**Utility cabinet with two doors and a drawer, flat-packed**

**Who and why**
- Households without a broom cupboard. They want brooms, vacuum, cleaning goods and tools behind doors, in a dry hall or utility room.

**What it must hold**
- One side: a 1300 mm pole upright, beside a 280 mm bucket.
- Other side: four storage boxes 360 wide, 300 deep and 300 high, each on its own level.
- Some levels move by at least 50 mm up and down. No shelf may slide out when a box is dragged off.
- Drawer: takes a 700 mm tool and opens at least 180 mm.
- A cordless vacuum charges inside; its 60 mm plug must pass out.

**Loads and use**
- 45 kg in all: 9 kg on any shelf, 9 kg in the drawer. Shelves sag at most 2 mm per metre.
- Doors open past 90° with a pull under 30 N.
- Gets dragged into place, sometimes loaded.

**Room and wall**
- At most 1000 wide, 2050 high and 450 deep over the handles.
- 80 mm free underneath for a mop.
- Fixed to the wall with the buyer's 5 mm screws; the restraint bears the usual 200 N outward pull at the top.
- Skirting boards up to 18 mm thick.
- Before it is fixed, it stands empty with everything open.

**Delivery and assembly**
- No packed piece over 1900 x 500 x 50 mm; 80 kg at most in all.
- The buyer has a screwdriver and a hex key, plus a drill for the wall only.

**Business**
- 10,000 a year.
- Factory cost €110, packed.

**Who makes it**
- A mid-sized furniture maker with solid-wood, panel, upholstery and metal shops and a paint line. Regular suppliers cover glass, wire goods, hardware, castings, mouldings and extrusions.

## Design

**Where the drawer goes**

The contents set the inside. A 360 box plus room for hinges gives bays about 425 wide, and two of these side by side stay well under 1000. The 1300 pole wants a bay of some 1440.

A drawer that takes a 700 tool has to run the full width; two half-width drawers would each be under 426. It could sit above the doors, and the partition between the bays would then stand straight on the base. But with a 1300 bay below it, its floor would be more than 1.4 m up, where many people can't see into it. So it goes at the bottom, and the partition has to stand on a shelf with a drawer's opening under it.

That shelf is the main load case. Three shelves at 9 kg put half their load on the partition, 13.5 kg. With its own weight and its share of shelves and top, it brings about 24 kg, or 235 N, to the middle of an 867 span. A rear panel under the shelf takes about a third, and some 155 N is left towards the front. Board alone fails: 15 mm MDF, even counting all 344 of its depth, sags PL³/48EI = 155 × 867³ / (48 × 2700 × 96,750) = 8 mm, or 9 mm a metre. An 18 board would still sag nearly 5 mm. A steel tube 30 high, 20 wide and 1.5 in the wall has I = 16,100 mm⁴ and sags 0.6 mm under the same load, about 0.8 with the shelf's own goods. It bolts to both sides through end plates, 85 behind the front edge. The drawer box passes 29 below it.

**Boards that travel flat**

Folded steel would also pack flat, but each panel would need folding and painting, while faced board arrives finished. At €110 I take board. Particleboard is cheaper and about 8 kg lighter. I choose foil-faced MDF because nearly every joint is a bore in a narrow edge, and its core is finer. I pay for that elsewhere, with plain roller runners in place of full-extension ones.

Thickness follows from the joints. The standard 15 mm cam needs a bore 12.5 deep, which goes through a 12 board and leaves 2.5 in a 15 board. Making all the 15 boards 18 would add about 10 kg and bring the cabinet to 79 of the allowed 80. So 15 it is, with 18 for top and base.

Cams and 8 mm dowels join what is seen; the dowels locate and carry the shear. Where heads stay out of sight (under the base, under the partition, at the back of the drawer) plain screws are cheaper. There are 30 cams and 34 dowels, with each dowel 32 from a cam or screw, which suits standard boring heads.

A one-piece back would be 875 wide and break the 500 limit. I use two 2.7 mm sheets, 437 x 1702, joined by an extruded PVC strip of H section. They slide down grooves all round, and 16 wedges press them in, which keeps the carcass from racking. The left sheet has an 80 hole for the plug.

The right bay has a fixed shelf at mid height and a loose one above and below, giving four spaces of about 350. A loose shelf with 9 kg and its own weight sags 5WL³/384EI = 0.4 mm over 425, or 1 mm a metre. Its supports have three heights, 64 apart, and a peg on each enters the shelf, which must be lifted 5 before it slides. In the left bay a rear rail ties the partition to the side at the same height as the fixed shelf.

**Dragged over the floor, pulled from the wall**

Dragged fully loaded on two legs, each leg sees about 560 N down and, at a friction of 0.5, 280 N sideways. On a screwed-on leg 120 high that is 34 N m, or some 750 N of pull-out on screws 45 apart in an 18 board. Instead, a steel frame spreads it over ten M6 bolts into inserts. Welded up whole, the frame would be 117 thick and not fit the pack. So legs and cross tubes are welded into two flat end frames, and two long rails bolt between them.

Two slotted steel angles hold the top to the wall. At 100 N each, with the wall screw at the low end of its slot, the bracket sees 100 × 32.75 / 15.1 = 217 MPa, taking no help from its other leg; the steel yields at 235. A second pilot hole sets the cabinet 20 off the wall for a skirting board.

**Fronts**

The doors are 447 x 1435 and weigh 7.2 kg each. Each hangs on three bought cup hinges opening to 105°. Two 1 kg magnetic catches hold it, so the knob needs 19 N, or an estimated 23 with the hinge springs.

The drawer runs on 300 mm roller runners that stop at 215. Its 2.7 bottom would sag about 7 mm as a plain strip from front to back under 9 kg, so two battens carry it. Being wide and short, it can skew. Pulled by one handle, 200 off centre, it locks when its guiding rollers are closer than 2 × friction × 200. They are 57 apart at the stop. At a friction of 0.1 the limit is 40 and it runs; at 0.2 the limit is 80, and the last 23 of travel need both hands.

**Making and building it**

At 10,000 a year the panels are sawn, edge-banded and bored on CNC machines. Grooves that stop short get round ends. Tubes are stock sections, sawn square, drilled, MIG welded and powder coated. The wall brackets, 20,000 a year, come from a progressive die and are zinc plated. Knobs and cup handles are zinc die castings, and the same number pays for their dies. Hinges, runners, catches, cams, inserts and shelf supports are bought.

The factory drives the inserts and fits the runners. The buyer joins rear panel, bar and partition to the main shelf, adds fixed shelf and rail, then the sides, base and leg frame. The backs slide in from above and the top locks them in. Wedges, shelves, doors and drawer follow, then the wall screws.

**Against the brief**

- Size: met; 900 wide, 1850 high, 403 deep over the knobs.
- Pole and bucket: met; the bay is 1441 high and 426 wide, with 329 of depth behind the catch.
- Four boxes: met; spaces at least 347 high on shelves 337 deep.
- Shelves: met; they move 64 each way and are pegged.
- Drawer: met; 811 inside, opens 215. One-handed pulling near the stop is its weak spot.
- Plug: met, tight to the wall or 20 off it; the plug goes out through the 80 hole before the cabinet is fixed. Tight to the wall, plain sides and base would leave the cable no way out, so the left side has a half-round notch in its rear edge, level with that hole, at the price of one more cut. It is 16 high and 8 deep, for a cable up to 7 thick.
- 45 kg: to be tested, with the program's 500 N, or about 50 kg.
- Sag: 1 mm a metre by calculation when new. MDF creeps, though: Eurocode 5 adds 2.25 times the first sag under lasting load indoors, which makes about 3 and misses the 2 allowed. The fixed and loose shelves need 18 board, about 1.9 by the same sum, and then a long-term test.
- Doors: 105° met; the pull, estimated at 23 N, to be tested.
- Dragging: to be tested.
- Mop: met; 88 under the rails' bolt heads, 120 under the base.
- Wall pull: not shown. The bracket has only 8% in hand, and a pull 30 off centre uses that up. It must go to 4 mm steel, where one alone would bear the 200 N at 200 × 32 / 38.7 = 165 MPa; to be tested with its screws.
- Skirting: met, at 20 off the wall.
- Standing free: met. Open doors and drawer tip it with about 38 N m, and the rest of the cabinet holds it with about 90. That is no margin for a climbing child, so the wall fixing is not optional.
- Pack: met; the largest pieces are 1702 x 437 and 1435 x 447, and the steelwork lies 30 thick.
- Mass: met at 69 kg, the price of MDF included.
- Tools: met; screws, cams and their pins have cross recesses, the bolts 4 mm hex sockets, and all holes but the wall's come bored.
- Cost: not costed; the €110 stays open until parts, labour and packing are priced, which must come before release. Board that arrives faced, plain runners and thin backs serve it.

One more trade-off: the rear rail stands 4 clear of the left back, which keeps 6.5 of board between its dowel and the partition's rear edge. The left back therefore has no screws at mid height, where the right one has two.

design.py (build123d, millimetres) builds the pieces and their assembly, and ends with product, the parts list, where each made piece names the folder of its shop programs. Its other words: bodies: what moves as one, the first standing still; joins: how the copies of a body hold; joints: a tree, each at 0 in the pose drawn; holds_by: the pair that keeps a setting, or hand, or load; stops: copies that meet at the end of a range; followers: pushed along until they touch; order: each copy with the way it comes from, and how far; show: about six seconds of the product at work; stands: false if it is held, hung or bolted down; mounted: what a wall, door or bench holds; carries: the load of its use; yearly: how many are made in a year; spec: the ratings, loads, sizes and flows of such a product; turn: leaves its place by turning. Part 1 of 2:

FILE: design.py
"""Flat-pack utility cabinet: two doors over one drawer, on a steel leg frame."""
from collections import namedtuple
from math import sqrt

from build123d import *


LEFT, RIGHT = HANDS = (-1, 1)
X, Y, Z = Vector(1, 0, 0), Vector(0, 1, 0), Vector(0, 0, 1)
STANDING = (Align.CENTER, Align.CENTER, Align.MIN)
HANGING = (Align.CENTER, Align.CENTER, Align.MAX)

# Carcass
WIDTH, DEPTH, LEG_H = 900, 380, 120
SLAB, BOARD = 18, 15  # top and base; all other boards
SIDE_D, SIDE_H = 360, 1694
INSIDE = 867  # between the sides
SHEET = 2.7  # backs and drawer bottom
SHELF_D, PARTITION_D, BAY_SHELF_D = 344, 342, 337
REAR_PANEL_H, REAR_RAIL_H, REAR_IN = 238, 140, 3  # both stand in, which keeps their pins and dowels clear of the rear edges
GROOVE, GROOVE_DEEP, TONGUE = 3.2, 5, 4  # a sheet enters its groove by TONGUE
STRIP_W, STRIP_WALL, STRIP_L = 12, 1, SIDE_H - 2
RELIEF_W, RELIEF_DEEP, RELIEF_R = 14, 1.5, 5  # the strip passes through it, in the main shelf's rear edge
NOTCH_W, NOTCH_H, CABLE_D, CABLE_Z = 30, 55, 80, 465  # openings in the backs
CABLE_NOTCH = 16  # across the half-round notch in the left side's rear edge, level with the cable's opening
BACK_SCREWS = 256  # apart, in each row
SHELF_PLAY, SHELF_STEP = 1, 64  # loose shelves
SUPPORT_Z = (735, 1465)  # their middle holes
WALL_X = INSIDE / 2
SIDE_X = WALL_X + BOARD / 2
BAY_W = (INSIDE - BOARD) / 2
BAY_X = (BAY_W + BOARD) / 2
FRONT = DEPTH / 2 - SIDE_D
BACK_Y = FRONT + SHELF_D
REAR = BACK_Y - STRIP_WALL
REAR_PANEL_Y = REAR - REAR_IN - BOARD / 2
FLOOR = LEG_H + SLAB
CEILING = FLOOR + SIDE_H
UNDER_SHELF = FLOOR + REAR_PANEL_H
ON_SHELF = UNDER_SHELF + BOARD
MID_Z = (ON_SHELF + CEILING) / 2
BACK_W, BACK_H = WALL_X + TONGUE - STRIP_WALL / 2, SIDE_H + 2 * TONGUE

# Fronts
GAP, STAND_OFF = 3, 3  # between the fronts; behind them
DOOR_W, DOOR_H, FRONT_H = 447, 1435, 250
DOOR_Y = FRONT - STAND_OFF
DOOR_Z = CEILING - GAP - DOOR_H / 2
FRONT_W = 2 * DOOR_W + GAP
KNOB_X, HANDLE_X, HANDLE_Z = 36.5, 200, 250
KNOB_D, KNOB_H, KNOB_RIM, KNOB_DOME = 32, 25, 2.5, 1
KNOB_FOOT, KNOB_FOOT_H, KNOB_NECK, KNOB_NECK_Z = 18, 2, 10, 12
KNOB_BLEND, KNOB_CORED, BOSS_CORED = 4, 21, 15
FLANGE_W, FLANGE_H, FLANGE_T, FLANGE_R = 86, 27, 2, 3
HOOD_W, HOOD_H, HOOD_OUT, HOOD_R, HOOD_LEAN, HOOD_DRAFT = 75, 22, 19, 5, 5, 3
HOOD_WALL, BOSS_D, BOSS_UP, HANDLE_SCREWS = 2, 8, 12, 64
M4, M4_CORE, M4_CLEAR, M4_L, TAP_DEEP, DRILL_DEEP = 4, 3.3, 4.5, 22, 9, 12

# Drawer box
BOX_D, BOX_H, BOX_Z = 300, 160, 157
BATTEN_L, BATTEN_W, BATTEN_X = 284, 50, 150
RUNNER_GAP, BOX_PLAY = 12.5, 0.5  # the runners take a box that is 0 to 1 under size
BOX_IN = INSIDE - 2 * (RUNNER_GAP + BOARD) - BOX_PLAY
BOX_SIDE_X = (BOX_IN + BOARD) / 2
BOX_REAR = DOOR_Y + BATTEN_L
BOTTOM_Z = BOX_Z + BOARD

# Steelwork
FRAME_W, FRAME_D, TUBE, TUBE_H = 870, 350, 20, 30
TUBE_WALL, TUBE_R, FOOT_H = 1.5, 2.5, 3
BOLT_HOLE, CORNER_HOLE = 8, 6.6  # M6: with room to meet the inserts, and close at the frame's corners
RAIL_BOLTS, CROSS_BOLTS, BAR_BOLTS = (-320, 0, 320), (-112, 112), (-290, 290)
NUT_T, M6 = 4, 6  # a tapped plate caps each end of a long rail
PLATE_W, PLATE_T, PLATE_R, PLATE_BOLTS, BAR_Y = 60, 2, 2, (-20, 20), FRONT + 85
BRACKET_W, BRACKET_T, BRACKET_L, BRACKET_H, BRACKET_X = 20, 2.5, 65, 45, 320
TOP_SLOT, TOP_SLOT_W = (15, 55), 4.5  # its ends, from the corner; the screw stands at the far one, which takes the pull
WALL_SLOT, WALL_SLOT_W = (28, 34), 5.5  # for a 5 mm wall screw, low enough for a drill driver under the top
SKIRTING = 20  # a second pilot sets the bracket out by this much
LEG_X, LEG_Y = (FRAME_W - TUBE) / 2, (FRAME_D - TUBE) / 2
RAIL_L, CROSS_L, BAR_L = FRAME_W - 2 * (TUBE + NUT_T), FRAME_D - 2 * TUBE, INSIDE - 2 * PLATE_T
RAIL_Z, BAR_Z = LEG_H - TUBE_H / 2, UNDER_SHELF - TUBE_H / 2
LEG_L = LEG_H - FOOT_H
LEG_BOLTS = [(LEG_L - TUBE_H) / 2]

# Bores for standard cabinet fittings
PITCH, INSET = 32, 40  # 32 mm system: a dowel from its cam; a cam from the panel's corner
REAR_CAM_X = 190
CAM_D, CAM_DEEP, CAM_REACH, CAM_LOCK = 15, 12.5, 30, 90  # 15 mm cam: it grips after CAM_LOCK degrees, and has as much again in hand
PIN_PILOT, PIN_DEEP, PIN_BORE = 5, 12, 8  # cam pin 7 x 39, the stock size for a reach of 30
DOWEL_D, DOWEL_L, DOWEL_IN, DOWEL_ROOM = 8, 30, 10, 0.5  # dowel 8 x 30, DOWEL_IN of it in the face, with room at each end
INSERT_PILOT, INSERT_DEEP = 9, 12  # M6 x 10 insert
SUPPORT_D, SUPPORT_DEEP, SUPPORT_UP = 5, 10, 4.5  # 5 mm shelf support
PEG_D, PEG_H, PEG_OUT = 4, 5, 9  # its peg stands in a 5 mm hole under the shelf
SCREW_D, SCREW_CLEAR, SCREW_PILOT, BASE_SCREW_L, SCREW_L = 5, 5.5, 3.5, 50, 40  # 5 mm chipboard screws
SMALL_D, SMALL_PILOT, SMALL_DEEP, PRESSING = 3.5, 2.5, 11, 1.2  # 3.5 x 14 screws through steel pressings
PAN_CLEAR, PAN_PILOT, PAN_DEEP = 3.2, 2, 11  # 2.9 mm pan screws
CUP_D, CUP_DEEP, CUP_IN, CUP_SCREWS, CUP_SCREW_IN = 35, 12, 5.5, 48, 6  # 35 mm concealed hinge, its cup 3 from the door's edge
PLATE_BACK, PIVOT_DEEP, PIVOT_OUT, SWING = 37 + STAND_OFF, 8.6, 9.2, 105
RIB_L, RIB_W, RIB_H = 34, 10, 9
HINGE_Z = (500, 1040, 1620)
CATCH_X, CATCH_SCREWS, CATCH_BACK, CATCH_EAR, STRIKE_HOLE = 50, 35, 9, 4, 18
RUNNER_L, RUNNER_H, RUNNER_UNDER, TRAVEL = 300, 24, 3, 215  # 300 mm roller runner
ROLLER_R, ROLLER_W, ROLLER_IN, HUB_W = 10, 7, 14, 4.6
TRACK_DEEP, CARRIER_H, CHEEK_OUT, CHEEK_H, SIDE_PLAY = 10.3, 28, 2, 2.5, 0.5  # each roller runs SIDE_PLAY from the cheek that guides it
HUMP_H, HUMP_BACK, HUMP_FRONT = 1.2, 5, 15  # its height, and the lengths of its two slopes
ROLLER_Z = CHEEK_OUT + SIDE_PLAY + ROLLER_W / 2
TRACK_HOLES, CARRIER_HOLES, CARRIER_IN = (37, 165, 261), (40, 150, 250), 6
RETAINER_Z, RETAINER_X = range(260, 1800, 290), 160
RETAINER_LEAN, RETAINER_BACK, RETAINER_T = 10, 7, 6  # its screw enters the middle of the lip behind the groove, and leans to clear the driver

# Places of the panels
TOP_AT = Pos(0, 0, CEILING + SLAB / 2)
BASE_AT = Pos(0, 0, LEG_H + SLAB / 2)
SIDE_AT = {h: Pos(h * SIDE_X, FRONT + SIDE_D / 2, FLOOR + SIDE_H / 2) for h in HANDS}
SHELF_AT = Pos(0, FRONT + SHELF_D / 2, UNDER_SHELF + BOARD / 2)
REAR_PANEL_AT = Pos(0, REAR_PANEL_Y, FLOOR + REAR_PANEL_H / 2)
PARTITION_AT = Pos(0, REAR - PARTITION_D / 2, MID_Z)
FIXED_AT = Pos(BAY_X, BACK_Y - BAY_SHELF_D / 2, MID_Z)
REAR_RAIL_AT = Pos(-BAY_X, REAR_PANEL_Y, MID_Z)
LOOSE_AT = [Pos(BAY_X, REAR - BAY_SHELF_D / 2, z + SUPPORT_UP + BOARD / 2) for z in SUPPORT_Z]
BACK_AT = {h: Pos(h * (BACK_W + STRIP_WALL) / 2, BACK_Y + SHEET / 2, FLOOR + SIDE_H / 2) for h in HANDS}
DOOR_AT = {h: Pos(h * (DOOR_W + GAP) / 2, DOOR_Y - BOARD / 2, DOOR_Z) for h in HANDS}
FRONT_AT = Pos(0, DOOR_Y - BOARD / 2, FLOOR + GAP + FRONT_H / 2)
BOX_SIDE_AT = {h: Pos(h * BOX_SIDE_X, DOOR_Y + BOX_D / 2, BOX_Z + BOX_H / 2) for h in HANDS}
BOX_BACK_AT = Pos(0, BOX_REAR + BOARD / 2, BOX_Z + BOX_H / 2)
BATTEN_AT = {h: Pos(h * BATTEN_X, DOOR_Y + BATTEN_L / 2, BOX_Z + BOARD / 2) for h in HANDS}


def seat(point, z_dir, x_dir=None):
    return Plane(point, x_dir=x_dir, z_dir=z_dir).location


def spread(places, offsets):
    """The offsets, repeated at every place."""
    return [place * Pos(offset) for place in places for offset in offsets]


def both(table):
    return table[LEFT] + table[RIGHT]


Joint = namedtuple("Joint", "cams dowels screws through screw_l")


def joint(origin, along, into, face, cams=(), dowels=(), screws=(), through=BOARD, screw_l=SCREW_L):
    """One panel's edge on another's face. Each seat's z points into the edge, its x to the face with the cams."""
    rows = [[seat(Vector(origin) + along * s, into, face) for s in row] for row in (cams, dowels, screws)]
    return Joint(*rows, through, screw_l)


def screw_heads(*joints):
    return [s * Pos(0, 0, -j.through) * Rot(180, 0, 0) for j in joints for s in j.screws]


def cam_faces(*joints):
    return [s * seat((BOARD / 2, 0, CAM_REACH), X, -Z) for j in joints for s in j.cams]


# Joints
OUTER_Y, INNER_Y = (FRONT + INSET, REAR - INSET), (FRONT + INSET + PITCH, REAR - INSET - PITCH)
OUTER_Z, INNER_Z = (FLOOR + INSET, UNDER_SHELF - INSET), (FLOOR + INSET + PITCH, UNDER_SHELF - INSET - PITCH)
OUTER_X, INNER_X = (-REAR_CAM_X, REAR_CAM_X), (PITCH - REAR_CAM_X, REAR_CAM_X - PITCH)
PAIR, MIDDLE = (-PITCH, PITCH), (0,)
SIDE_TOP = {h: joint((h * SIDE_X, 0, CEILING), Y, -Z, -h * X, OUTER_Y, INNER_Y) for h in HANDS}
SIDE_FOOT = {h: joint((h * SIDE_X, 0, FLOOR), Y, Z, X, (), OUTER_Y, INNER_Y, SLAB, BASE_SCREW_L) for h in HANDS}
SHELF_END = {h: joint((h * WALL_X, 0, SHELF_AT.position.Z), Y, -h * X, -Z, OUTER_Y, INNER_Y) for h in HANDS}
REAR_END = {h: joint((h * WALL_X, REAR_PANEL_Y, 0), Z, -h * X, Y, OUTER_Z, INNER_Z) for h in HANDS}
REAR_TOP = joint((0, REAR_PANEL_Y, UNDER_SHELF), X, -Z, Y, OUTER_X, INNER_X)
REAR_FOOT = joint((0, REAR_PANEL_Y, FLOOR), X, Z, Y, (), INNER_X, OUTER_X, SLAB, BASE_SCREW_L)
PARTITION_TOP = joint((0, 0, CEILING), Y, -Z, -X, OUTER_Y, INNER_Y)
PARTITION_FOOT = joint((0, 0, ON_SHELF), Y, Z, X, (), INNER_Y, OUTER_Y)
FIXED_END = {h: joint((BAY_X + h * BAY_W / 2, 0, MID_Z), Y, -h * X, -Z, OUTER_Y, INNER_Y) for h in HANDS}
RAIL_END = {h: joint((h * BAY_W / 2 - BAY_X, REAR_PANEL_Y, MID_Z), Z, -h * X, Y, PAIR, MIDDLE) for h in HANDS}
BOX_FRONT = {h: joint((h * BOX_SIDE_X, DOOR_Y, BOX_Z + BOX_H / 2), Z, Y, -h * X, PAIR, MIDDLE) for h in HANDS}
BOX_CORNER = {h: joint(BOX_BACK_AT.position + h * X * BOX_IN / 2, Z, -h * X, Y, (), MIDDLE, PAIR) for h in HANDS}
BATTEN_FRONT = {h: joint((h * BATTEN_X, DOOR_Y, BOX_Z + BOARD / 2), X, Y, -Z, MIDDLE) for h in HANDS}
BATTEN_REAR = {h: joint((h * BATTEN_X, BOX_REAR, BOX_Z + BOARD / 2), X, -Y, Z, screws=MIDDLE) for h in HANDS}
ON_SIDE = {LEFT: [SHELF_END[LEFT], REAR_END[LEFT], RAIL_END[LEFT]], RIGHT: [SHELF_END[RIGHT], REAR_END[RIGHT], FIXED_END[RIGHT]]}
ON_TOP = [*SIDE_TOP.values(), PARTITION_TOP]
ON_BASE = [*SIDE_FOOT.values(), REAR_FOOT]
ON_MAIN_SHELF = [REAR_TOP, PARTITION_FOOT]
ON_PARTITION = [FIXED_END[LEFT], RAIL_END[RIGHT]]
ON_FRONT = [*BOX_FRONT.values(), *BATTEN_FRONT.values()]
JOINTS = [*ON_SIDE[LEFT], *ON_SIDE[RIGHT], *ON_TOP, *ON_BASE, *ON_MAIN_SHELF, *ON_PARTITION, *ON_FRONT, *BOX_CORNER.values()]

# Seats of the fittings, z out of the panel that carries them
KNOBS = {h: seat((h * KNOB_X, DOOR_Y - BOARD, DOOR_Z), -Y, X) for h in HANDS}
HANDLES = [seat((h * HANDLE_X, DOOR_Y - BOARD, HANDLE_Z), -Y, X) for h in HANDS]
BOSSES = [(h * HANDLE_SCREWS / 2, 0, 0) for h in HANDS]
HINGES = {h: [seat((h * WALL_X, DOOR_Y, z), -h * X, Y) for z in HINGE_Z] for h in HANDS}
CUP = seat((0, 0, CUP_IN), X, Z)
CUP_HOLES = [CUP * Pos(CUP_SCREW_IN, h * CUP_SCREWS / 2) for h in HANDS]
WING_HOLES = [(PLATE_BACK, h * PITCH / 2, 0) for h in HANDS]
CUP_SEATS = {h: [hinge * hole for hinge in HINGES[h] for hole in CUP_HOLES] for h in HANDS}
WING_SEATS = {h: spread(HINGES[h], WING_HOLES) for h in HANDS}
LOW_CATCHES = [seat((h * CATCH_X, DOOR_Y + PRESSING, ON_SHELF), Z, X) for h in HANDS]
TOP_CATCHES = [seat((h * CATCH_X, DOOR_Y + PRESSING, CEILING), -Z, -X) for h in HANDS]
EAR_HOLES = [(h * CATCH_SCREWS / 2, CATCH_BACK, 0) for h in HANDS]
STRIKES = {h: [seat((h * CATCH_X, DOOR_Y, DOOR_Z + up * (DOOR_H / 2 - STRIKE_HOLE)), Y, up * Z) for up in (-1, 1)] for h in HANDS}
RUNNERS = {h: seat((h * WALL_X, FRONT, BOX_Z - RUNNER_UNDER), -h * X, -h * Y) for h in HANDS}
TRACK_SEATS = {h: spread([RUNNERS[h]], [(-h * s, RUNNER_H / 2, 0) for s in TRACK_HOLES]) for h in HANDS}
CARRIERS = {h: RUNNERS[h] * Pos(0, 0, BOX_PLAY / 2) for h in HANDS}
CARRIER_SEATS = {h: [CARRIERS[h] * seat((-h * s, RUNNER_UNDER, RUNNER_GAP + CARRIER_IN), -Y) for s in CARRIER_HOLES] for h in HANDS}
FRONT_ROLLERS = {h: RUNNERS[h] * Pos(-h * ROLLER_IN, CARRIER_H - ROLLER_R, ROLLER_Z) for h in HANDS}
REAR_ROLLERS = {h: RUNNERS[h] * seat((-h * (RUNNER_L - ROLLER_IN), PRESSING + ROLLER_R, ROLLER_Z), -Z) for h in HANDS}
SUPPORTS = {h: [seat((BAY_X + h * BAY_W / 2, y, z), -h * X, -h * Y) for z in SUPPORT_Z for y in OUTER_Y] for h in HANDS}
SUPPORT_HOLES = {h: spread(SUPPORTS[h], [(0, k * SHELF_STEP, 0) for k in (-1, 0, 1)]) for h in HANDS}
PEG = seat((0, SUPPORT_UP, PEG_OUT), Y)
RAIL_INSERTS = {h: [seat((x, h * LEG_Y, LEG_H), -Z) for x in RAIL_BOLTS] for h in HANDS}
CROSS_INSERTS = {h: [seat((h * LEG_X, y, LEG_H), -Z) for y in CROSS_BOLTS] for h in HANDS}
BASE_INSERTS = [s for table in (RAIL_INSERTS, CROSS_INSERTS) for h in HANDS for s in table[h]]
SHELF_INSERTS = [seat((x, BAR_Y, UNDER_SHELF), -Z) for x in BAR_BOLTS]
SIDE_INSERTS = {h: [seat((h * WALL_X, BAR_Y + y, BAR_Z), -h * X) for y in PLATE_BOLTS] for h in HANDS}
BRACKETS = [Pos(h * BRACKET_X, DEPTH / 2, CEILING) for h in HANDS]
BRACKET_SEATS = [b * seat((0, -TOP_SLOT[1], 0), -Z) for b in BRACKETS]
LOW_BACK_SEATS = {h: [seat((h * BAY_X + k * BACK_SCREWS / 2, BACK_Y, SHELF_AT.position.Z), Y) for k in HANDS] for h in HANDS}
MID_BACK_SEATS = [seat((BAY_X + k * BACK_SCREWS / 2, BACK_Y, MID_Z), Y) for k in HANDS]
BACK_SEATS = {LEFT: LOW_BACK_SEATS[LEFT], RIGHT: LOW_BACK_SEATS[RIGHT] + MID_BACK_SEATS}
SIDE_RETAINERS = {h: [seat((h * WALL_X, BACK_Y + SHEET, z), -h * X, Y) for z in RETAINER_Z] for h in HANDS}
BASE_RETAINERS = [seat((h * RETAINER_X, BACK_Y + SHEET, FLOOR), Z, Y) for h in HANDS]
TOP_RETAINERS = [seat((h * RETAINER_X, BACK_Y + SHEET, CEILING), -Z, Y) for h in HANDS]
RETAINERS = SIDE_RETAINERS[LEFT] + SIDE_RETAINERS[RIGHT] + BASE_RETAINERS + TOP_RETAINERS
RETAINER_PILOT = Pos(RETAINER_BACK, 0, 0) * Rot(0, RETAINER_LEAN, 0)
RETAINER_HEAD = RETAINER_PILOT * Pos(0, 0, RETAINER_T)


def holes(places, d, depth):
    if places:
        with Locations(*places):
            Hole(d / 2, depth)


def bore_edges(*joints):
    """Cam housings, and the edge bores for pins, dowels and screws."""
    for j in joints:
        holes(cam_faces(j), CAM_D, CAM_DEEP)
        holes(j.cams, PIN_BORE, CAM_REACH)
        holes(j.dowels, DOWEL_D, DOWEL_L - DOWEL_IN + DOWEL_ROOM)
        holes(j.screws, SCREW_PILOT, j.screw_l - j.through + 1)


def bore_faces(*joints):
    """Pin pilots, dowel holes and countersunk screw holes."""
    for j in joints:
        holes(j.cams, PIN_PILOT, PIN_DEEP)
        holes(j.dowels, DOWEL_D, DOWEL_IN + DOWEL_ROOM)
        if j.screws:
            with Locations(*screw_heads(j)):
                CounterSinkHole(SCREW_CLEAR / 2, SCREW_D, j.through, 90)


# Panels


def make_top():
    with BuildPart() as top:
        Box(WIDTH, DEPTH, SLAB)
        with BuildSketch(Plane.XY.offset(-SLAB / 2)), Locations((0, BACK_Y + GROOVE / 2)):
            SlotCenterToCenter(INSIDE + 2 * TONGUE, GROOVE)
        extrude(amount=GROOVE_DEEP, mode=Mode.SUBTRACT)
        with Locations(TOP_AT.inverse()):
            bore_faces(*ON_TOP)
            holes(spread(TOP_CATCHES, EAR_HOLES), PAN_PILOT, PAN_DEEP)
            holes([Pos(0, out, 0) * s for s in BRACKET_SEATS for out in (0, SKIRTING)], SMALL_PILOT, SMALL_DEEP)
            holes([r * RETAINER_PILOT for r in TOP_RETAINERS], PAN_PILOT, PAN_DEEP)
    return top.part


def make_base():
    with BuildPart() as base:
        Box(WIDTH, DEPTH, SLAB)
        with BuildSketch(Plane.XY.offset(SLAB / 2)), Locations((0, BACK_Y + GROOVE / 2)):
            SlotCenterToCenter(INSIDE + 2 * TONGUE, GROOVE)
        extrude(amount=-GROOVE_DEEP, mode=Mode.SUBTRACT)
        with Locations(BASE_AT.inverse()):
            bore_faces(*ON_BASE)
            holes(BASE_INSERTS, INSERT_PILOT, INSERT_DEEP)
            holes([r * RETAINER_PILOT for r in BASE_RETAINERS], PAN_PILOT, PAN_DEEP)
    return base.part


def make_side(hand):
    with BuildPart() as side:
        Box(BOARD, SIDE_D, SIDE_H)
        with Locations(SIDE_AT[hand].inverse()):
            with Locations((hand * WALL_X, BACK_Y + GROOVE / 2, FLOOR)):
                Box(2 * GROOVE_DEEP, GROOVE, SIDE_H, align=STANDING, mode=Mode.SUBTRACT)
            bore_edges(SIDE_TOP[hand], SIDE_FOOT[hand])
            bore_faces(*ON_SIDE[hand])
            holes(SIDE_INSERTS[hand], INSERT_PILOT, INSERT_DEEP)
            holes(WING_SEATS[hand] + TRACK_SEATS[hand], SMALL_PILOT, SMALL_DEEP)
            holes([r * RETAINER_PILOT for r in SIDE_RETAINERS[hand]], PAN_PILOT, PAN_DEEP)
            if hand == RIGHT:
                holes(SUPPORT_HOLES[RIGHT], SUPPORT_D, SUPPORT_DEEP)
            else:  # lets the cable out when the cabinet is tight to the wall
                holes([seat((hand * SIDE_X, DEPTH / 2, CABLE_Z), X)], CABLE_NOTCH, BOARD)
    return side.part


def make_left_side():
    return make_side(LEFT)


def make_right_side():
    return make_side(RIGHT)

def make_main_shelf():
    with BuildPart() as shelf:
        with BuildSketch():
            Rectangle(INSIDE, SHELF_D)
            with Locations((0, SHELF_D / 2 - RELIEF_DEEP + RELIEF_R)):
                SlotCenterToCenter(RELIEF_W, 2 * RELIEF_R, mode=Mode.SUBTRACT)
        extrude(amount=BOARD / 2, both=True)
        with Locations(SHELF_AT.inverse()):
            bore_edges(*SHELF_END.values())
            bore_faces(*ON_MAIN_SHELF)
            holes(SHELF_INSERTS, INSERT_PILOT, INSERT_DEEP)
            holes(spread(LOW_CATCHES, EAR_HOLES) + both(LOW_BACK_SEATS), PAN_PILOT, PAN_DEEP)
    return shelf.part


def make_rear_panel():
    with BuildPart() as panel:
        Box(INSIDE, BOARD, REAR_PANEL_H)
        with Locations(REAR_PANEL_AT.inverse()):
            bore_edges(*REAR_END.values(), REAR_TOP, REAR_FOOT)
    return panel.part


def make_partition():
    with BuildPart() as partition:
        Box(BOARD, PARTITION_D, CEILING - ON_SHELF)
        with Locations(PARTITION_AT.inverse()):
            bore_edges(PARTITION_TOP, PARTITION_FOOT)
            bore_faces(*ON_PARTITION)
            holes(SUPPORT_HOLES[LEFT], SUPPORT_D, SUPPORT_DEEP)
    return partition.part


def make_fixed_shelf():
    with BuildPart() as shelf:
        Box(BAY_W, BAY_SHELF_D, BOARD)
        with Locations(FIXED_AT.inverse()):
            bore_edges(*FIXED_END.values())
            holes(MID_BACK_SEATS, PAN_PILOT, PAN_DEEP)
    return shelf.part


def make_rear_rail():
    with BuildPart() as rail:
        Box(BAY_W, BOARD, REAR_RAIL_H)
        with Locations(REAR_RAIL_AT.inverse()):
            bore_edges(*RAIL_END.values())
    return rail.part


def make_loose_shelf():
    with BuildPart() as shelf:
        Box(BAY_W - SHELF_PLAY, BAY_SHELF_D, BOARD)
        with Locations(LOOSE_AT[0].inverse()):
            holes([support * PEG for h in HANDS for support in SUPPORTS[h][:2]], SUPPORT_D, PEG_H + 1)
    return shelf.part


def make_back(hand):
    at = BACK_AT[hand].position
    with BuildPart() as back:
        with BuildSketch(Plane.XZ):
            Rectangle(BACK_W, BACK_H)
            with Locations((hand * BRACKET_X - at.X, BACK_H / 2)):  # notch for the wall bracket
                SlotOverall(2 * NOTCH_H, NOTCH_W, rotation=90, mode=Mode.SUBTRACT)
            if hand == LEFT:
                with Locations((0, CABLE_Z - at.Z)):  # passes a plug and cable
                    Circle(CABLE_D / 2, mode=Mode.SUBTRACT)
        extrude(amount=SHEET / 2, both=True)
        with Locations(BACK_AT[hand].inverse()):
            holes(BACK_SEATS[hand], PAN_CLEAR, SHEET)
    return back.part


def make_left_back():
    return make_back(LEFT)


def make_right_back():
    return make_back(RIGHT)


def make_joining_strip():
    with BuildPart() as strip:
        with BuildSketch():
            Rectangle(STRIP_W, GROOVE + 2 * STRIP_WALL)
            with GridLocations(STRIP_W + STRIP_WALL, 0, 2, 1):
                Rectangle(STRIP_W, GROOVE, mode=Mode.SUBTRACT)
        extrude(amount=STRIP_L)
    return strip.part


def make_door(hand):
    with BuildPart() as door:
        Box(DOOR_W, BOARD, DOOR_H)
        with Locations(DOOR_AT[hand].inverse()):
            holes([hinge * CUP for hinge in HINGES[hand]], CUP_D, CUP_DEEP)
            holes(CUP_SEATS[hand] + STRIKES[hand], SMALL_PILOT, SMALL_DEEP)
            holes([KNOBS[hand]], M4_CLEAR, BOARD)
    return door.part


def make_left_door():
    return make_door(LEFT)


def make_right_door():
    return make_door(RIGHT)


def make_drawer_front():
    with BuildPart() as front:
        Box(FRONT_W, BOARD, FRONT_H)
        with BuildSketch(Plane.XZ.offset(-BOARD / 2)), Locations((0, BOTTOM_Z + GROOVE / 2 - FRONT_AT.position.Z)):
            SlotCenterToCenter(BOX_IN + 2 * TONGUE, GROOVE)
        extrude(amount=GROOVE_DEEP, mode=Mode.SUBTRACT)
        with Locations(FRONT_AT.inverse()):
            bore_faces(*ON_FRONT)
            holes(spread(HANDLES, BOSSES), M4_CLEAR, BOARD)
    return front.part


def make_drawer_side(hand):
    with BuildPart() as side:
        Box(BOARD, BOX_D, BOX_H)
        with Locations(BOX_SIDE_AT[hand].inverse()):
            with Locations((hand * BOX_IN / 2, DOOR_Y + BOX_D / 2, BOTTOM_Z)):
                Box(2 * GROOVE_DEEP, BOX_D, GROOVE, align=STANDING, mode=Mode.SUBTRACT)
            bore_edges(BOX_FRONT[hand])
            bore_faces(BOX_CORNER[hand])
            holes(CARRIER_SEATS[hand], SMALL_PILOT, SMALL_DEEP)
    return side.part


def make_left_drawer_side():
    return make_drawer_side(LEFT)


def make_right_drawer_side():
    return make_drawer_side(RIGHT)


def make_drawer_back():
    with BuildPart() as back:
        Box(BOX_IN, BOARD, BOX_H)
        with Locations(BOX_BACK_AT.inverse()):
            with Locations((0, BOX_REAR, BOTTOM_Z)):
                Box(BOX_IN, 2 * GROOVE_DEEP, GROOVE, align=STANDING, mode=Mode.SUBTRACT)
            bore_edges(*BOX_CORNER.values())
            bore_faces(*BATTEN_REAR.values())
    return back.part


def make_drawer_bottom():
    with BuildPart() as bottom:
        Box(BOX_IN + 2 * TONGUE, BATTEN_L + 2 * TONGUE, SHEET)
    return bottom.part


def make_batten():
    with BuildPart() as batten:
        Box(BATTEN_W, BATTEN_L, BOARD)
        with Locations(BATTEN_AT[LEFT].inverse()):
            bore_edges(BATTEN_FRONT[LEFT], BATTEN_REAR[LEFT])
    return batten.part


# Steelwork


def make_tube(length, height, bolts, hole=BOLT_HOLE):
    """A length of box section along x, drilled through for its bolts."""
    with BuildPart() as tube:
        with BuildSketch(Plane.YZ):
            RectangleRounded(TUBE, height, TUBE_R)
            offset(amount=-TUBE_WALL, mode=Mode.SUBTRACT)
        extrude(amount=length / 2, both=True)
        holes([(x, 0, 0) for x in bolts], hole, height)
    return tube.part


def make_leg():
    return make_tube(LEG_L, TUBE, LEG_BOLTS, CORNER_HOLE)


def make_cross_tube():
    return make_tube(CROSS_L, TUBE_H, CROSS_BOLTS)


def make_long_rail():
    return make_tube(RAIL_L, TUBE_H, RAIL_BOLTS)


def make_support_bar():
    return make_tube(BAR_L, TUBE_H, BAR_BOLTS)


def make_nut_plate():
    with BuildPart() as plate:
        with BuildSketch():
            RectangleRounded(TUBE, TUBE_H, TUBE_R)
        extrude(amount=NUT_T)
        Hole(M6 / 2)
    return plate.part


def make_end_plate():
    with BuildPart() as plate:
        with BuildSketch():
            RectangleRounded(PLATE_W, TUBE_H, PLATE_R)
        extrude(amount=PLATE_T)
        holes([(x, 0, 0) for x in PLATE_BOLTS], BOLT_HOLE, PLATE_T)
    return plate.part


def make_wall_bracket():
    with BuildPart() as bracket:
        with BuildSketch(Plane.YZ) as section:
            Rectangle(BRACKET_L, BRACKET_T, align=Align.MAX)
            Rectangle(BRACKET_T, BRACKET_H, align=Align.MAX)
            fillet(section.vertices().sort_by_distance((-BRACKET_T, -BRACKET_T, 0))[0], BRACKET_T)
            fillet(section.vertices().sort_by_distance((0, 0, 0))[0], 2 * BRACKET_T)
        extrude(amount=BRACKET_W / 2, both=True)
        for plane, length, slot, width in ((Plane.XY, BRACKET_L, TOP_SLOT, TOP_SLOT_W), (Plane.XZ, BRACKET_H, WALL_SLOT, WALL_SLOT_W)):
            with BuildSketch(plane):  # round end and slot of each leg
                with Locations((0, -length)):
                    Rectangle(BRACKET_W, BRACKET_W)
                with Locations((0, BRACKET_W / 2 - length)):
                    Circle(BRACKET_W / 2, mode=Mode.SUBTRACT)
                with Locations((0, -sum(slot) / 2)):
                    SlotCenterToCenter(slot[1] - slot[0], width, rotation=90)
            extrude(amount=BRACKET_T, both=True, mode=Mode.SUBTRACT)
    return bracket.part


# Die castings


def core_pin(depth):
    """A tapered hole, cast just under the tapping size."""
    with BuildPart() as pin:
        Cone(M4_CORE / 2 - 0.05, M4_CORE / 2 - 0.4, depth, align=STANDING)
        fillet(pin.faces().sort_by(Axis.Z)[-1].edges(), 0.8)
    return pin.part


def knob_body():
    rim, neck = KNOB_H - KNOB_DOME, KNOB_NECK / 2
    with BuildPart() as body:
        with BuildSketch(Plane.XZ) as half:
            with BuildLine():
                Polyline((0, KNOB_H), (0, 0), (KNOB_FOOT / 2, 0), (KNOB_FOOT / 2, KNOB_FOOT_H))
                TangentArc((neck, KNOB_NECK_Z), (KNOB_FOOT / 2, KNOB_FOOT_H), tangent=(0, -1))
                Polyline((neck, KNOB_NECK_Z), (neck, rim - KNOB_RIM - KNOB_DOME), (KNOB_D / 2, rim - KNOB_RIM), (KNOB_D / 2, rim))
                TangentArc((0, KNOB_H), (KNOB_D / 2, rim), tangent=(1, 0))
            make_face()
            fillet(half.vertices().sort_by_distance((neck, rim, 0)).filter_by(lambda v: abs(v.X - neck) < 0.01)[0], KNOB_BLEND)
            fillet(half.vertices().group_by(Axis.X)[-1], KNOB_RIM / 4)
        revolve(axis=Axis.Z)
    return body.part


def make_knob():
    with BuildPart() as knob:
        add(knob_body())
        add(core_pin(KNOB_CORED), mode=Mode.SUBTRACT)
        Hole(M4_CORE / 2, DRILL_DEEP)
        Hole(M4 / 2, TAP_DEEP)
    return knob.part


def hood(inset):
    """The handle's cup as a solid, or the room inside it, on the flange's back at z = 0."""
    with BuildPart() as cup:
        with BuildSketch(), Locations((0, -BOSS_UP)):
            Trapezoid(HOOD_W - 2 * inset, HOOD_H - inset, 90 - HOOD_LEAN, align=(Align.CENTER, Align.MIN))
        extrude(amount=2 * HOOD_OUT, taper=HOOD_DRAFT)
        split(bisect_by=Plane((0, -BOSS_UP, FLANGE_T + HOOD_OUT - inset)).rotated((-HOOD_LEAN, 0, 0)), keep=Keep.BOTTOM)
        open_sides = cup.faces().sort_by(Axis.Z)[0].edges() + cup.faces().sort_by(Axis.Y)[0].edges()
        fillet([e for e in cup.edges() if e not in open_sides], HOOD_R - inset)
    return cup.part


def handle_body():
    with BuildPart() as body:
        with BuildSketch(), Locations((0, -BOSS_UP)):
            RectangleRounded(FLANGE_W, FLANGE_H, FLANGE_R, align=(Align.CENTER, Align.MIN))
        extrude(amount=FLANGE_T, taper=HOOD_DRAFT)
        add(hood(0))
        root = body.edges(Select.NEW).filter_by_position(Axis.Z, FLANGE_T - 0.01, FLANGE_T + 0.01)
        fillet(root.filter_by_position(Axis.Y, 1 - BOSS_UP, HOOD_H), HOOD_WALL / 4)
        add(hood(HOOD_WALL), mode=Mode.SUBTRACT)
        with BuildPart():  # screw bosses, joined to the end walls
            with BuildSketch():
                for x, _, _ in BOSSES:
                    SlotCenterPoint((1.25 * x, 0), (x, 0), BOSS_D)
            extrude(amount=FLANGE_T + HOOD_OUT, taper=-HOOD_DRAFT / 2)
            add(hood(HOOD_WALL / 2), mode=Mode.INTERSECT)
    return body.part


def make_cup_handle():
    with BuildPart() as handle:
        add(handle_body())
        with Locations(*BOSSES):
            add(core_pin(BOSS_CORED), mode=Mode.SUBTRACT)
        holes(BOSSES, M4_CORE, DRILL_DEEP)
        holes(BOSSES, M4, TAP_DEEP)
    return handle.part


# Bought fittings. Cams and hinges are the kinds for 15 mm board; the catch is a light one, tall enough to reach past the door's gap.
# Wood threads and the dowels' flutes are drawn plain


def turned(*outline):
    """A solid of revolution from its (radius, z) corners."""
    with BuildPart() as body:
        with BuildSketch(Plane.XZ):
            Polygon((0, outline[0][1]), *outline, (0, outline[-1][1]), align=None)
        revolve(axis=Axis.Z)
    return body.part


def cross_recess(z, length, depth):
    with Locations((0, 0, z)), PolarLocations(0, 2, angular_range=180):
        Box(length, length / 5, depth, align=HANGING, mode=Mode.SUBTRACT)


def countersinks(places):
    """Seats for 3.5 mm screws in a pressing that lies on the panel."""
    with Locations(*places), Locations((0, 0, SMALL_D / 2)):
        CounterSinkHole(2.1, SMALL_D, SMALL_D / 2, 90)


def make_wood_screw(d, length):
    with BuildPart() as screw:
        add(turned((0.04 * d, -length), (d / 2, 1.2 * d - length), (d / 2, -d / 2), (d, 0)))
        cross_recess(0, d, 0.4 * d)
    return screw.part


def make_pan_screw(d, length, head, head_h, point):
    with BuildPart() as screw:
        add(turned((max(0.1 * d, d / 2 - point), -length), (d / 2, point - length), (d / 2, 0), (head / 2, 0), (head / 2, head_h / 2), (head / 3, head_h)))
        cross_recess(head_h, d, head_h / 2)
    return screw.part


def make_bolt(length):
    with BuildPart() as bolt:
        add(turned((2.4, -length), (M6 / 2, 0.6 - length), (M6 / 2, 0), (7.25, 0), (7.25, 1.1), (5.6, 2)))
        with BuildSketch(Plane.XY.offset(2)):
            RegularPolygon(2, 6, major_radius=False)
        extrude(amount=-2.6, mode=Mode.SUBTRACT)
    return bolt.part


def make_insert():
    with BuildPart() as insert:
        add(turned((4.25, -10), (6, -8.5), (6, 0)))
        Hole(M6 / 2)
        with BuildSketch():
            RegularPolygon(3.1, 6, major_radius=False)
        extrude(amount=-4, mode=Mode.SUBTRACT)
    return insert.part


def make_cam_pin():
    under = CAM_REACH - 4.1  # the face that the cam pulls on
    shank = [(2.1, -11), (3.1, -9), (3.1, 0), (3.75, 0), (3.75, 1.5), (3, 1.5), (3, under - 5), (2, under - 4), (2, under)]
    with BuildPart() as pin:
        add(turned(*shank, (3.4, under + 0.5), (3.4, under + 1.7), (2.6, under + 2.5)))
        cross_recess(under + 2.5, 4, 1.8)
    return pin.part


def make_cam():
    with BuildPart() as cam:
        Cylinder(CAM_D / 2 - 0.1, 12, align=HANGING)
        with Locations((1.1, 0, -3)):  # eccentric track: its wall thickens as the cam turns
            Cylinder(5, 9, align=HANGING, mode=Mode.SUBTRACT)
        with BuildSketch(Plane.XZ), Locations((6.75, -BOARD / 2)):  # slot for the pin's neck
            Rectangle(7.5, 4.6)
        revolve(axis=Axis.Z, revolution_arc=200, mode=Mode.SUBTRACT)
        with Locations((CAM_D / 2, 0, 3.7 - BOARD / 2)):  # mouth for its head, open below
            Box(CAM_D, 7.4, 12, align=HANGING, mode=Mode.SUBTRACT)
        cross_recess(0, 7.5, 2.2)
    return cam.part


def make_dowel():
    r, end = DOWEL_D / 2, DOWEL_L - DOWEL_IN
    return turned((r - 1, -DOWEL_IN), (r, 1 - DOWEL_IN), (r, end - 1), (r - 1, end))


def make_shelf_support():
    with BuildPart() as support:
        with BuildSketch(Plane.YZ), Locations((SUPPORT_UP, 0)):  # plate and ledge
            Polygon((0, 0), (0, 12), (-2, 12), (-2, 2), (-12, 2), (-12, 0), align=None)
        extrude(amount=5, both=True)
        with BuildSketch(Plane.YZ), Locations((SUPPORT_UP, 0)):  # rib
            Polygon((-2, 2), (-2, 11), (-11, 2), align=None)
        extrude(amount=1, both=True)
        Cylinder(SUPPORT_D / 2, 8, align=HANGING)
        with Locations(PEG):
            Cylinder(PEG_D / 2, PEG_H, align=STANDING)
        chamfer(support.faces().sort_by(Axis.Y)[-1].edges(), 0.8)
    return support.part


def make_hinge_plate():
    with BuildPart() as plate:
        with BuildSketch(), Locations((PLATE_BACK, 0)):
            SlotOverall(PITCH + 14, 14, rotation=90)
            Rectangle(38, 16)
        extrude(amount=PRESSING)
        countersinks(WING_HOLES)
        with Locations((PLATE_BACK, 0, 0)):  # the rib that the arm slides onto
            Box(RIB_L, RIB_W, RIB_H, align=STANDING)
    return plate.part

def make_hinge_arm():
    with BuildPart() as arm:
        with Locations((PLATE_BACK - 3, 0, 2)):
            Box(46, 13, 12, align=STANDING)
        with BuildSketch(Plane.XZ), Locations((PLATE_BACK, RIB_H)):  # room for the rib, and the spring catch that drops in behind it
            Polygon((-RIB_L / 2, -RIB_H), (20, -RIB_H), (20, 2.5), (-RIB_L / 2 + 4, 2.5), (-RIB_L / 2 + 4, 0.8), (19.5, 0.8), (19.5, 0), (RIB_L / 2, -0.5), (RIB_L / 2, 0), (-RIB_L / 2, 0), align=None)
        extrude(amount=RIB_W / 2, both=True, mode=Mode.SUBTRACT)
        fillet(arm.edges().filter_by(Axis.X).group_by(Axis.Z)[-1], 1.5)
        with Locations((PLATE_BACK - 17, 0, 14), (PLATE_BACK + 8, 0, 14)):  # screws for side and depth
            Cylinder(3.2, 1.6)
            cross_recess(0.8, 4, 0.8)
        with BuildSketch(Plane.XZ), Locations((-PIVOT_DEEP, -PIVOT_OUT)):  # the links, as one crank on one pin
            Polygon((-2.1, 0), (-0.6, 0), (-0.6, 11), (11.6, 11), (23.6, 16.2), (23.6, 23.2), (13.6, 16), (-2.1, 16), align=None)
            Circle(1.5)
        extrude(amount=3.8, both=True)
        holes([seat((-PIVOT_DEEP, 0, -PIVOT_OUT), Y)], 2.06, 5)
    return arm.part


def make_hinge_cup():
    with BuildPart() as cup:
        with BuildSketch(CUP):  # flange
            Circle(CUP_D / 2 + PRESSING)
            with Locations((CUP_SCREW_IN, 0)):
                SlotOverall(62, 13, rotation=90)
        extrude(amount=PRESSING)
        with Locations(CUP):
            Cylinder(CUP_D / 2 - 0.2, 11.5, align=HANGING)
            Hole(CUP_D / 2 - 0.7, 11)
        countersinks(CUP_HOLES)
        with Locations(seat((-PIVOT_DEEP, 0, -PIVOT_OUT), Y)):
            Cylinder(1, 14.4)
    return cup.part


def make_catch():
    with BuildPart() as catch:
        with Locations((0, CATCH_BACK, 0)):
            Box(46, 15, CATCH_EAR, align=STANDING)
            fillet(catch.edges().filter_by(Axis.Z), 3)
            Box(24, 15, 16, align=STANDING)
        with Locations((0, 1, 6.5), (0, 1, 13.5)):  # steel poles
            Box(20, 2, 1.5)
        with BuildSketch(), Locations(*EAR_HOLES):  # it slides on its screws until the poles meet the strike plate
            SlotOverall(7, 3.5, rotation=90)
        extrude(amount=CATCH_EAR, mode=Mode.SUBTRACT)
    return catch.part


def make_strike_plate():
    with BuildPart() as strike:
        with BuildSketch():
            Circle(6)
            Rectangle(STRIKE_HOLE, 12, align=(Align.MIN, Align.CENTER))
        extrude(amount=PRESSING)
        countersinks([Pos()])
    return strike.part


def make_roller():
    hub, face = HUB_W / 2, ROLLER_W / 2
    with BuildPart() as roller:
        add(turned((4.5, -hub), (4.5, -face), (ROLLER_R, -face), (ROLLER_R, face), (4.5, face), (4.5, hub)))
        Hole(2.6)
    return roller.part


def rivet(reach):
    """A roller's shoulder rivet, about the roller's middle, from a web that lies reach below it."""
    end = HUB_W / 2 + 0.1
    return turned((4, -reach), (4, -end), (2.5, -end), (2.5, end), (4, end), (4, end + 0.8))


def make_cabinet_runner(hand):
    t, shut = PRESSING, RUNNER_L - ROLLER_IN
    foot = shut - 1.2  # the hump begins where the rear roller touches it
    crest = foot - HUMP_BACK
    with BuildPart() as rail:
        with Locations((-hand * RUNNER_L / 2, RUNNER_H / 2, 0)):  # a channel without lips, so that the rear roller floats; a cheek in each corner
            Box(RUNNER_L, RUNNER_H, TRACK_DEEP, align=STANDING)
            for height, z in ((RUNNER_H - 2 * t, CHEEK_OUT), (RUNNER_H - 2 * (t + CHEEK_H), t)):
                with Locations((0, 0, z)):
                    Box(RUNNER_L, height, TRACK_DEEP, align=STANDING, mode=Mode.SUBTRACT)
        with Locations((-hand * 24, RUNNER_H, t)):  # the gap through which the rear roller is lowered in
            Box(48, 36, TRACK_DEEP, align=STANDING, mode=Mode.SUBTRACT)
        with Locations((-hand * (shut + ROLLER_R + t / 2), RUNNER_H / 2, t)):  # end tab: the rear roller meets it when shut
            Box(t, 10, 8, align=STANDING)
        with BuildSketch():  # hump: the rear roller runs down its back, and the drawer's weight keeps it there
            Polygon((-hand * foot, t), (-hand * crest, t + HUMP_H), (-hand * (crest - HUMP_FRONT), t), align=None)
        extrude(amount=TRACK_DEEP, dir=Z)
        add(RUNNERS[hand].inverse() * FRONT_ROLLERS[hand] * rivet(ROLLER_Z))
        countersinks([(-hand * s, RUNNER_H / 2, 0) for s in TRACK_HOLES])
    return rail.part


def make_drawer_runner(hand):
    t, top, web = PRESSING, CARRIER_H, RUNNER_GAP - PRESSING
    middle = ROLLER_Z - BOX_PLAY / 2
    cheek = middle + ROLLER_W / 2 + SIDE_PLAY
    with BuildPart() as rail:
        with BuildSketch(Plane.YZ):  # a Z: on the front roller, with a cheek for it, beside the drawer and under it
            Polygon((top, 1.6), (top + t, 1.6), (top + t, RUNNER_GAP), (RUNNER_UNDER, RUNNER_GAP), (RUNNER_UNDER, RUNNER_GAP + 12), (RUNNER_UNDER - t, RUNNER_GAP + 12),
                    (RUNNER_UNDER - t, web), (top - CHEEK_H, web), (top - CHEEK_H, cheek), (top, cheek), align=None)
        extrude(amount=RUNNER_L, dir=-hand * X)
        meets = ROLLER_IN + TRAVEL + sqrt(ROLLER_R**2 - (ROLLER_R - t) ** 2)
        with Locations((-hand * (meets + 2), top, web)):  # pressed stop: it meets the front roller, unless the drawer is lifted
            Box(4, 2 * t, 8, align=HANGING)
        add(CARRIERS[hand].inverse() * REAR_ROLLERS[hand] * rivet(RUNNER_GAP - middle))
        countersinks([CARRIERS[hand].inverse() * s for s in CARRIER_SEATS[hand]])
    return rail.part


def make_retainer():
    with BuildPart() as retainer:
        Box(12, 12, 12, align=(Align.MIN, Align.CENTER, Align.MIN))
        split(bisect_by=Plane(RETAINER_HEAD), keep=Keep.BOTTOM)
        holes([RETAINER_HEAD], PAN_CLEAR, 12)
    return retainer.part


def make_foot_plug():
    bore, deep = TUBE - 2 * TUBE_WALL, 11
    with BuildPart() as plug:
        with BuildSketch():
            RectangleRounded(TUBE, TUBE, 3)
        extrude(amount=FOOT_H)
        fillet(plug.faces().sort_by(Axis.Z)[-1].edges(), 1.2)
        with BuildSketch():
            RectangleRounded(bore - 2.4, bore - 2.4, 0.5)
        extrude(amount=-deep)
        with BuildSketch(*[Plane.XY.offset(-deep * k / 4.6) for k in range(1, 5)]):  # ribs
            RectangleRounded(bore + 0.08, bore + 0.08, 1.5)
        extrude(amount=0.9)
        with BuildSketch():
            RectangleRounded(bore - 4.8, bore - 4.8, 0.5)
        extrude(amount=-deep, mode=Mode.SUBTRACT)
    return plug.part


# Copies of the fittings


def lifted(places, by):
    return [place * Pos(0, 0, by) for place in places]


def small_screws(places):
    return lifted(places, SMALL_D / 2)


def pull_screws(places):
    return [place * Pos(0, 0, -BOARD) * Rot(180, 0, 0) for place in places]


def catch_screws(catches):
    return lifted(spread(catches, EAR_HOLES), CATCH_EAR)


CORNERS = [(h * LEG_X, k * LEG_Y) for h in HANDS for k in (-1, 1)]
CORNER_BOLTS = [seat((h * FRAME_W / 2, k * LEG_Y, RAIL_Z), h * X) for h in HANDS for k in (-1, 1)]
PLACES = {
    "Cam pin": [s for j in JOINTS for s in j.cams],
    "Cam": cam_faces(*JOINTS),
    "Dowel": [s for j in JOINTS for s in j.dowels],
    "Base screw": screw_heads(*ON_BASE),
    "Panel screw": screw_heads(PARTITION_FOOT, *BOX_CORNER.values(), *BATTEN_REAR.values()),
    "Insert": BASE_INSERTS + SHELF_INSERTS + both(SIDE_INSERTS),
    "Long bolt": lifted(BASE_INSERTS + SHELF_INSERTS, TUBE_H) + CORNER_BOLTS,
    "Short bolt": lifted(both(SIDE_INSERTS), PLATE_T),
    "Fitting screw": small_screws([s for table in (CUP_SEATS, WING_SEATS, STRIKES, TRACK_SEATS, CARRIER_SEATS) for s in both(table)]),
    "Pan screw": catch_screws(LOW_CATCHES + TOP_CATCHES) + [r * RETAINER_HEAD for r in RETAINERS],
    "Back screw": lifted(both(BACK_SEATS), SHEET),
    "Bracket screw": lifted(BRACKET_SEATS, BRACKET_T),
    "Handle screw": pull_screws([*KNOBS.values(), *spread(HANDLES, BOSSES)]),
    "Runner roller": [*FRONT_ROLLERS.values(), *REAR_ROLLERS.values()],
    "Hinge plate": both(HINGES),
    "Hinge arm": both(HINGES),
    "Hinge cup": both(HINGES),
    "Catch": LOW_CATCHES + TOP_CATCHES,
    "Strike plate": both(STRIKES),
    "Shelf support": both(SUPPORTS),
    "Back retainer": RETAINERS,
    "Cup handle": HANDLES,
    "Knob": list(KNOBS.values()),
}


def copies(piece, solid):
    return [place * solid for place in PLACES[piece]]


if __name__ == "__main__":
    leg, cross_tube, long_rail, nut_plate, end_plate = make_leg(), make_cross_tube(), make_long_rail(), make_nut_plate(), make_end_plate()
    loose_shelf, batten, bracket, plug = make_loose_shelf(), make_batten(), make_wall_bracket(), make_foot_plug()
    assembly = Compound(children=[
        TOP_AT * make_top(),  # Top-1
        BASE_AT * make_base(),  # Base-1
        SIDE_AT[LEFT] * make_left_side(),  # Left side-1
        SIDE_AT[RIGHT] * make_right_side(),  # Right side-1
        SHELF_AT * make_main_shelf(),  # Main shelf-1
        REAR_PANEL_AT * make_rear_panel(),  # Rear panel-1
        PARTITION_AT * make_partition(),  # Partition-1
        FIXED_AT * make_fixed_shelf(),  # Fixed shelf-1
        REAR_RAIL_AT * make_rear_rail(),  # Rear rail-1
        *[place * loose_shelf for place in LOOSE_AT],  # Loose shelf
        BACK_AT[LEFT] * make_left_back(),  # Left back-1
        BACK_AT[RIGHT] * make_right_back(),  # Right back-1
        Pos(0, BACK_Y + GROOVE / 2, FLOOR) * make_joining_strip(),  # Joining strip-1
        DOOR_AT[LEFT] * make_left_door(),  # Left door-1
        DOOR_AT[RIGHT] * make_right_door(),  # Right door-1
        FRONT_AT * make_drawer_front(),  # Drawer front-1
        BOX_SIDE_AT[LEFT] * make_left_drawer_side(),  # Left drawer side-1
        BOX_SIDE_AT[RIGHT] * make_right_drawer_side(),  # Right drawer side-1
        BOX_BACK_AT * make_drawer_back(),  # Drawer back-1
        Pos(0, DOOR_Y + BATTEN_L / 2, BOTTOM_Z + SHEET / 2) * make_drawer_bottom(),  # Drawer bottom-1
        *[place * batten for place in BATTEN_AT.values()],  # Batten
        *[seat((x, y, (LEG_H + FOOT_H) / 2), X, Z) * leg for x, y in CORNERS],  # Leg
        *[seat((x, y, FOOT_H), -Z, X) * plug for x, y in CORNERS],  # Foot plug
        *[seat((h * LEG_X, 0, RAIL_Z), Z, Y) * cross_tube for h in HANDS],  # Cross tube
        *[Pos(0, k * LEG_Y, RAIL_Z) * long_rail for k in (-1, 1)],  # Long rail
        *[seat((h * RAIL_L / 2, k * LEG_Y, RAIL_Z), h * X, Y) * nut_plate for k in (-1, 1) for h in HANDS],  # Nut plate
        Pos(0, BAR_Y, BAR_Z) * make_support_bar(),  # Support bar-1
        *[seat((h * WALL_X, BAR_Y, BAR_Z), -h * X, Y) * end_plate for h in HANDS],  # End plate
        *[place * bracket for place in BRACKETS],  # Wall bracket
        *copies("Knob", make_knob()),  # Knob
        *copies("Cup handle", make_cup_handle()),  # Cup handle
        RUNNERS[LEFT] * make_cabinet_runner(LEFT),  # Left cabinet runner-1
        RUNNERS[RIGHT] * make_cabinet_runner(RIGHT),  # Right cabinet runner-1
        CARRIERS[LEFT] * make_drawer_runner(LEFT),  # Left drawer runner-1
        CARRIERS[RIGHT] * make_drawer_runner(RIGHT),  # Right drawer runner-1
        *copies("Runner roller", make_roller()),  # Runner roller
        *copies("Hinge plate", make_hinge_plate()),  # Hinge plate
        *copies("Hinge arm", make_hinge_arm()),  # Hinge arm
        *copies("Hinge cup", make_hinge_cup()),  # Hinge cup
        *copies("Catch", make_catch()),  # Catch
        *copies("Strike plate", make_strike_plate()),  # Strike plate
        *copies("Shelf support", make_shelf_support()),  # Shelf support
        *copies("Back retainer", make_retainer()),  # Back retainer
        *copies("Cam pin", make_cam_pin()),  # Cam pin
        *copies("Cam", make_cam().rotate(Axis.Z, -CAM_LOCK)),  # Cam
        *copies("Dowel", make_dowel()),  # Dowel
        *copies("Insert", make_insert()),  # Insert
        *copies("Long bolt", make_bolt(40)),  # Long bolt
        *copies("Short bolt", make_bolt(12)),  # Short bolt
        *copies("Base screw", make_wood_screw(SCREW_D, BASE_SCREW_L)),  # Base screw
        *copies("Panel screw", make_wood_screw(SCREW_D, SCREW_L)),  # Panel screw
        *copies("Fitting screw", make_wood_screw(SMALL_D, 14)),  # Fitting screw
        *copies("Pan screw", make_pan_screw(2.9, 16, 5.5, 2.4, 2.3)),  # Pan screw
        *copies("Back screw", make_pan_screw(2.9, 13, 5.5, 2.4, 2.3)),  # Back screw
        *copies("Bracket screw", make_pan_screw(3.9, 16, 7.4, 3.2, 3.1)),  # Bracket screw
        *copies("Handle screw", make_pan_screw(M4, M4_L, 8, 3.1, 0.5)),  # Handle screw
    ])


# Order of assembly and product data


def named(piece, places):
    return [f"{piece}-{PLACES[piece].index(place) + 1}" for place in places]


def put(what, way=Z, travel=60):
    return {"put": [what] if isinstance(what, str) else what, "from": [round(c, 4) for c in way], "travel": travel}


def group(name, first, *steps):
    return {"group": name, "steps": [{"put": [first]}, *steps]}


def fit(piece, places, travel=60):
    """Steps that bring these copies in along their own axes, those of one direction together."""
    ways = {}
    for place in places:
        ways.setdefault(tuple(round(c, 4) for c in place.z_axis.direction), []).append(place)
    return [put(named(piece, row), way, travel) for way, row in ways.items()]


def prepare(*joints):
    return fit("Cam pin", [s for j in joints for s in j.cams]) + fit("Dowel", [s for j in joints for s in j.dowels])


def lock(*joints):
    """Each cam, open below, is dropped over its pin's head and turned clockwise."""
    return [{**fit("Cam", [c], 20)[0], "turn": {"at": list(c.position), "axis": list(c.z_axis.direction), "angle": CAM_LOCK}} for c in cam_faces(*joints)]


NAME = {LEFT: "Left", RIGHT: "Right"}
FRONT_ROLLER, REAR_ROLLER = ({h: named("Runner roller", [table[h]])[0] for h in HANDS} for table in (FRONT_ROLLERS, REAR_ROLLERS))


def side_steps(h):
    return [group(f"{NAME[h]} side", f"{NAME[h]} side-1", *fit("Insert", SIDE_INSERTS[h]), put([f"{NAME[h]} cabinet runner-1", FRONT_ROLLER[h]], -h * X),
                  *fit("Fitting screw", small_screws(TRACK_SEATS[h])), *prepare(*ON_SIDE[h])),
            put(f"@{NAME[h]} side", h * X), *lock(*ON_SIDE[h]),
            {"put": named("Short bolt", lifted(SIDE_INSERTS[h], PLATE_T)), "path": [[-h * 30, 0, 0], [0, 0, -300]]}]
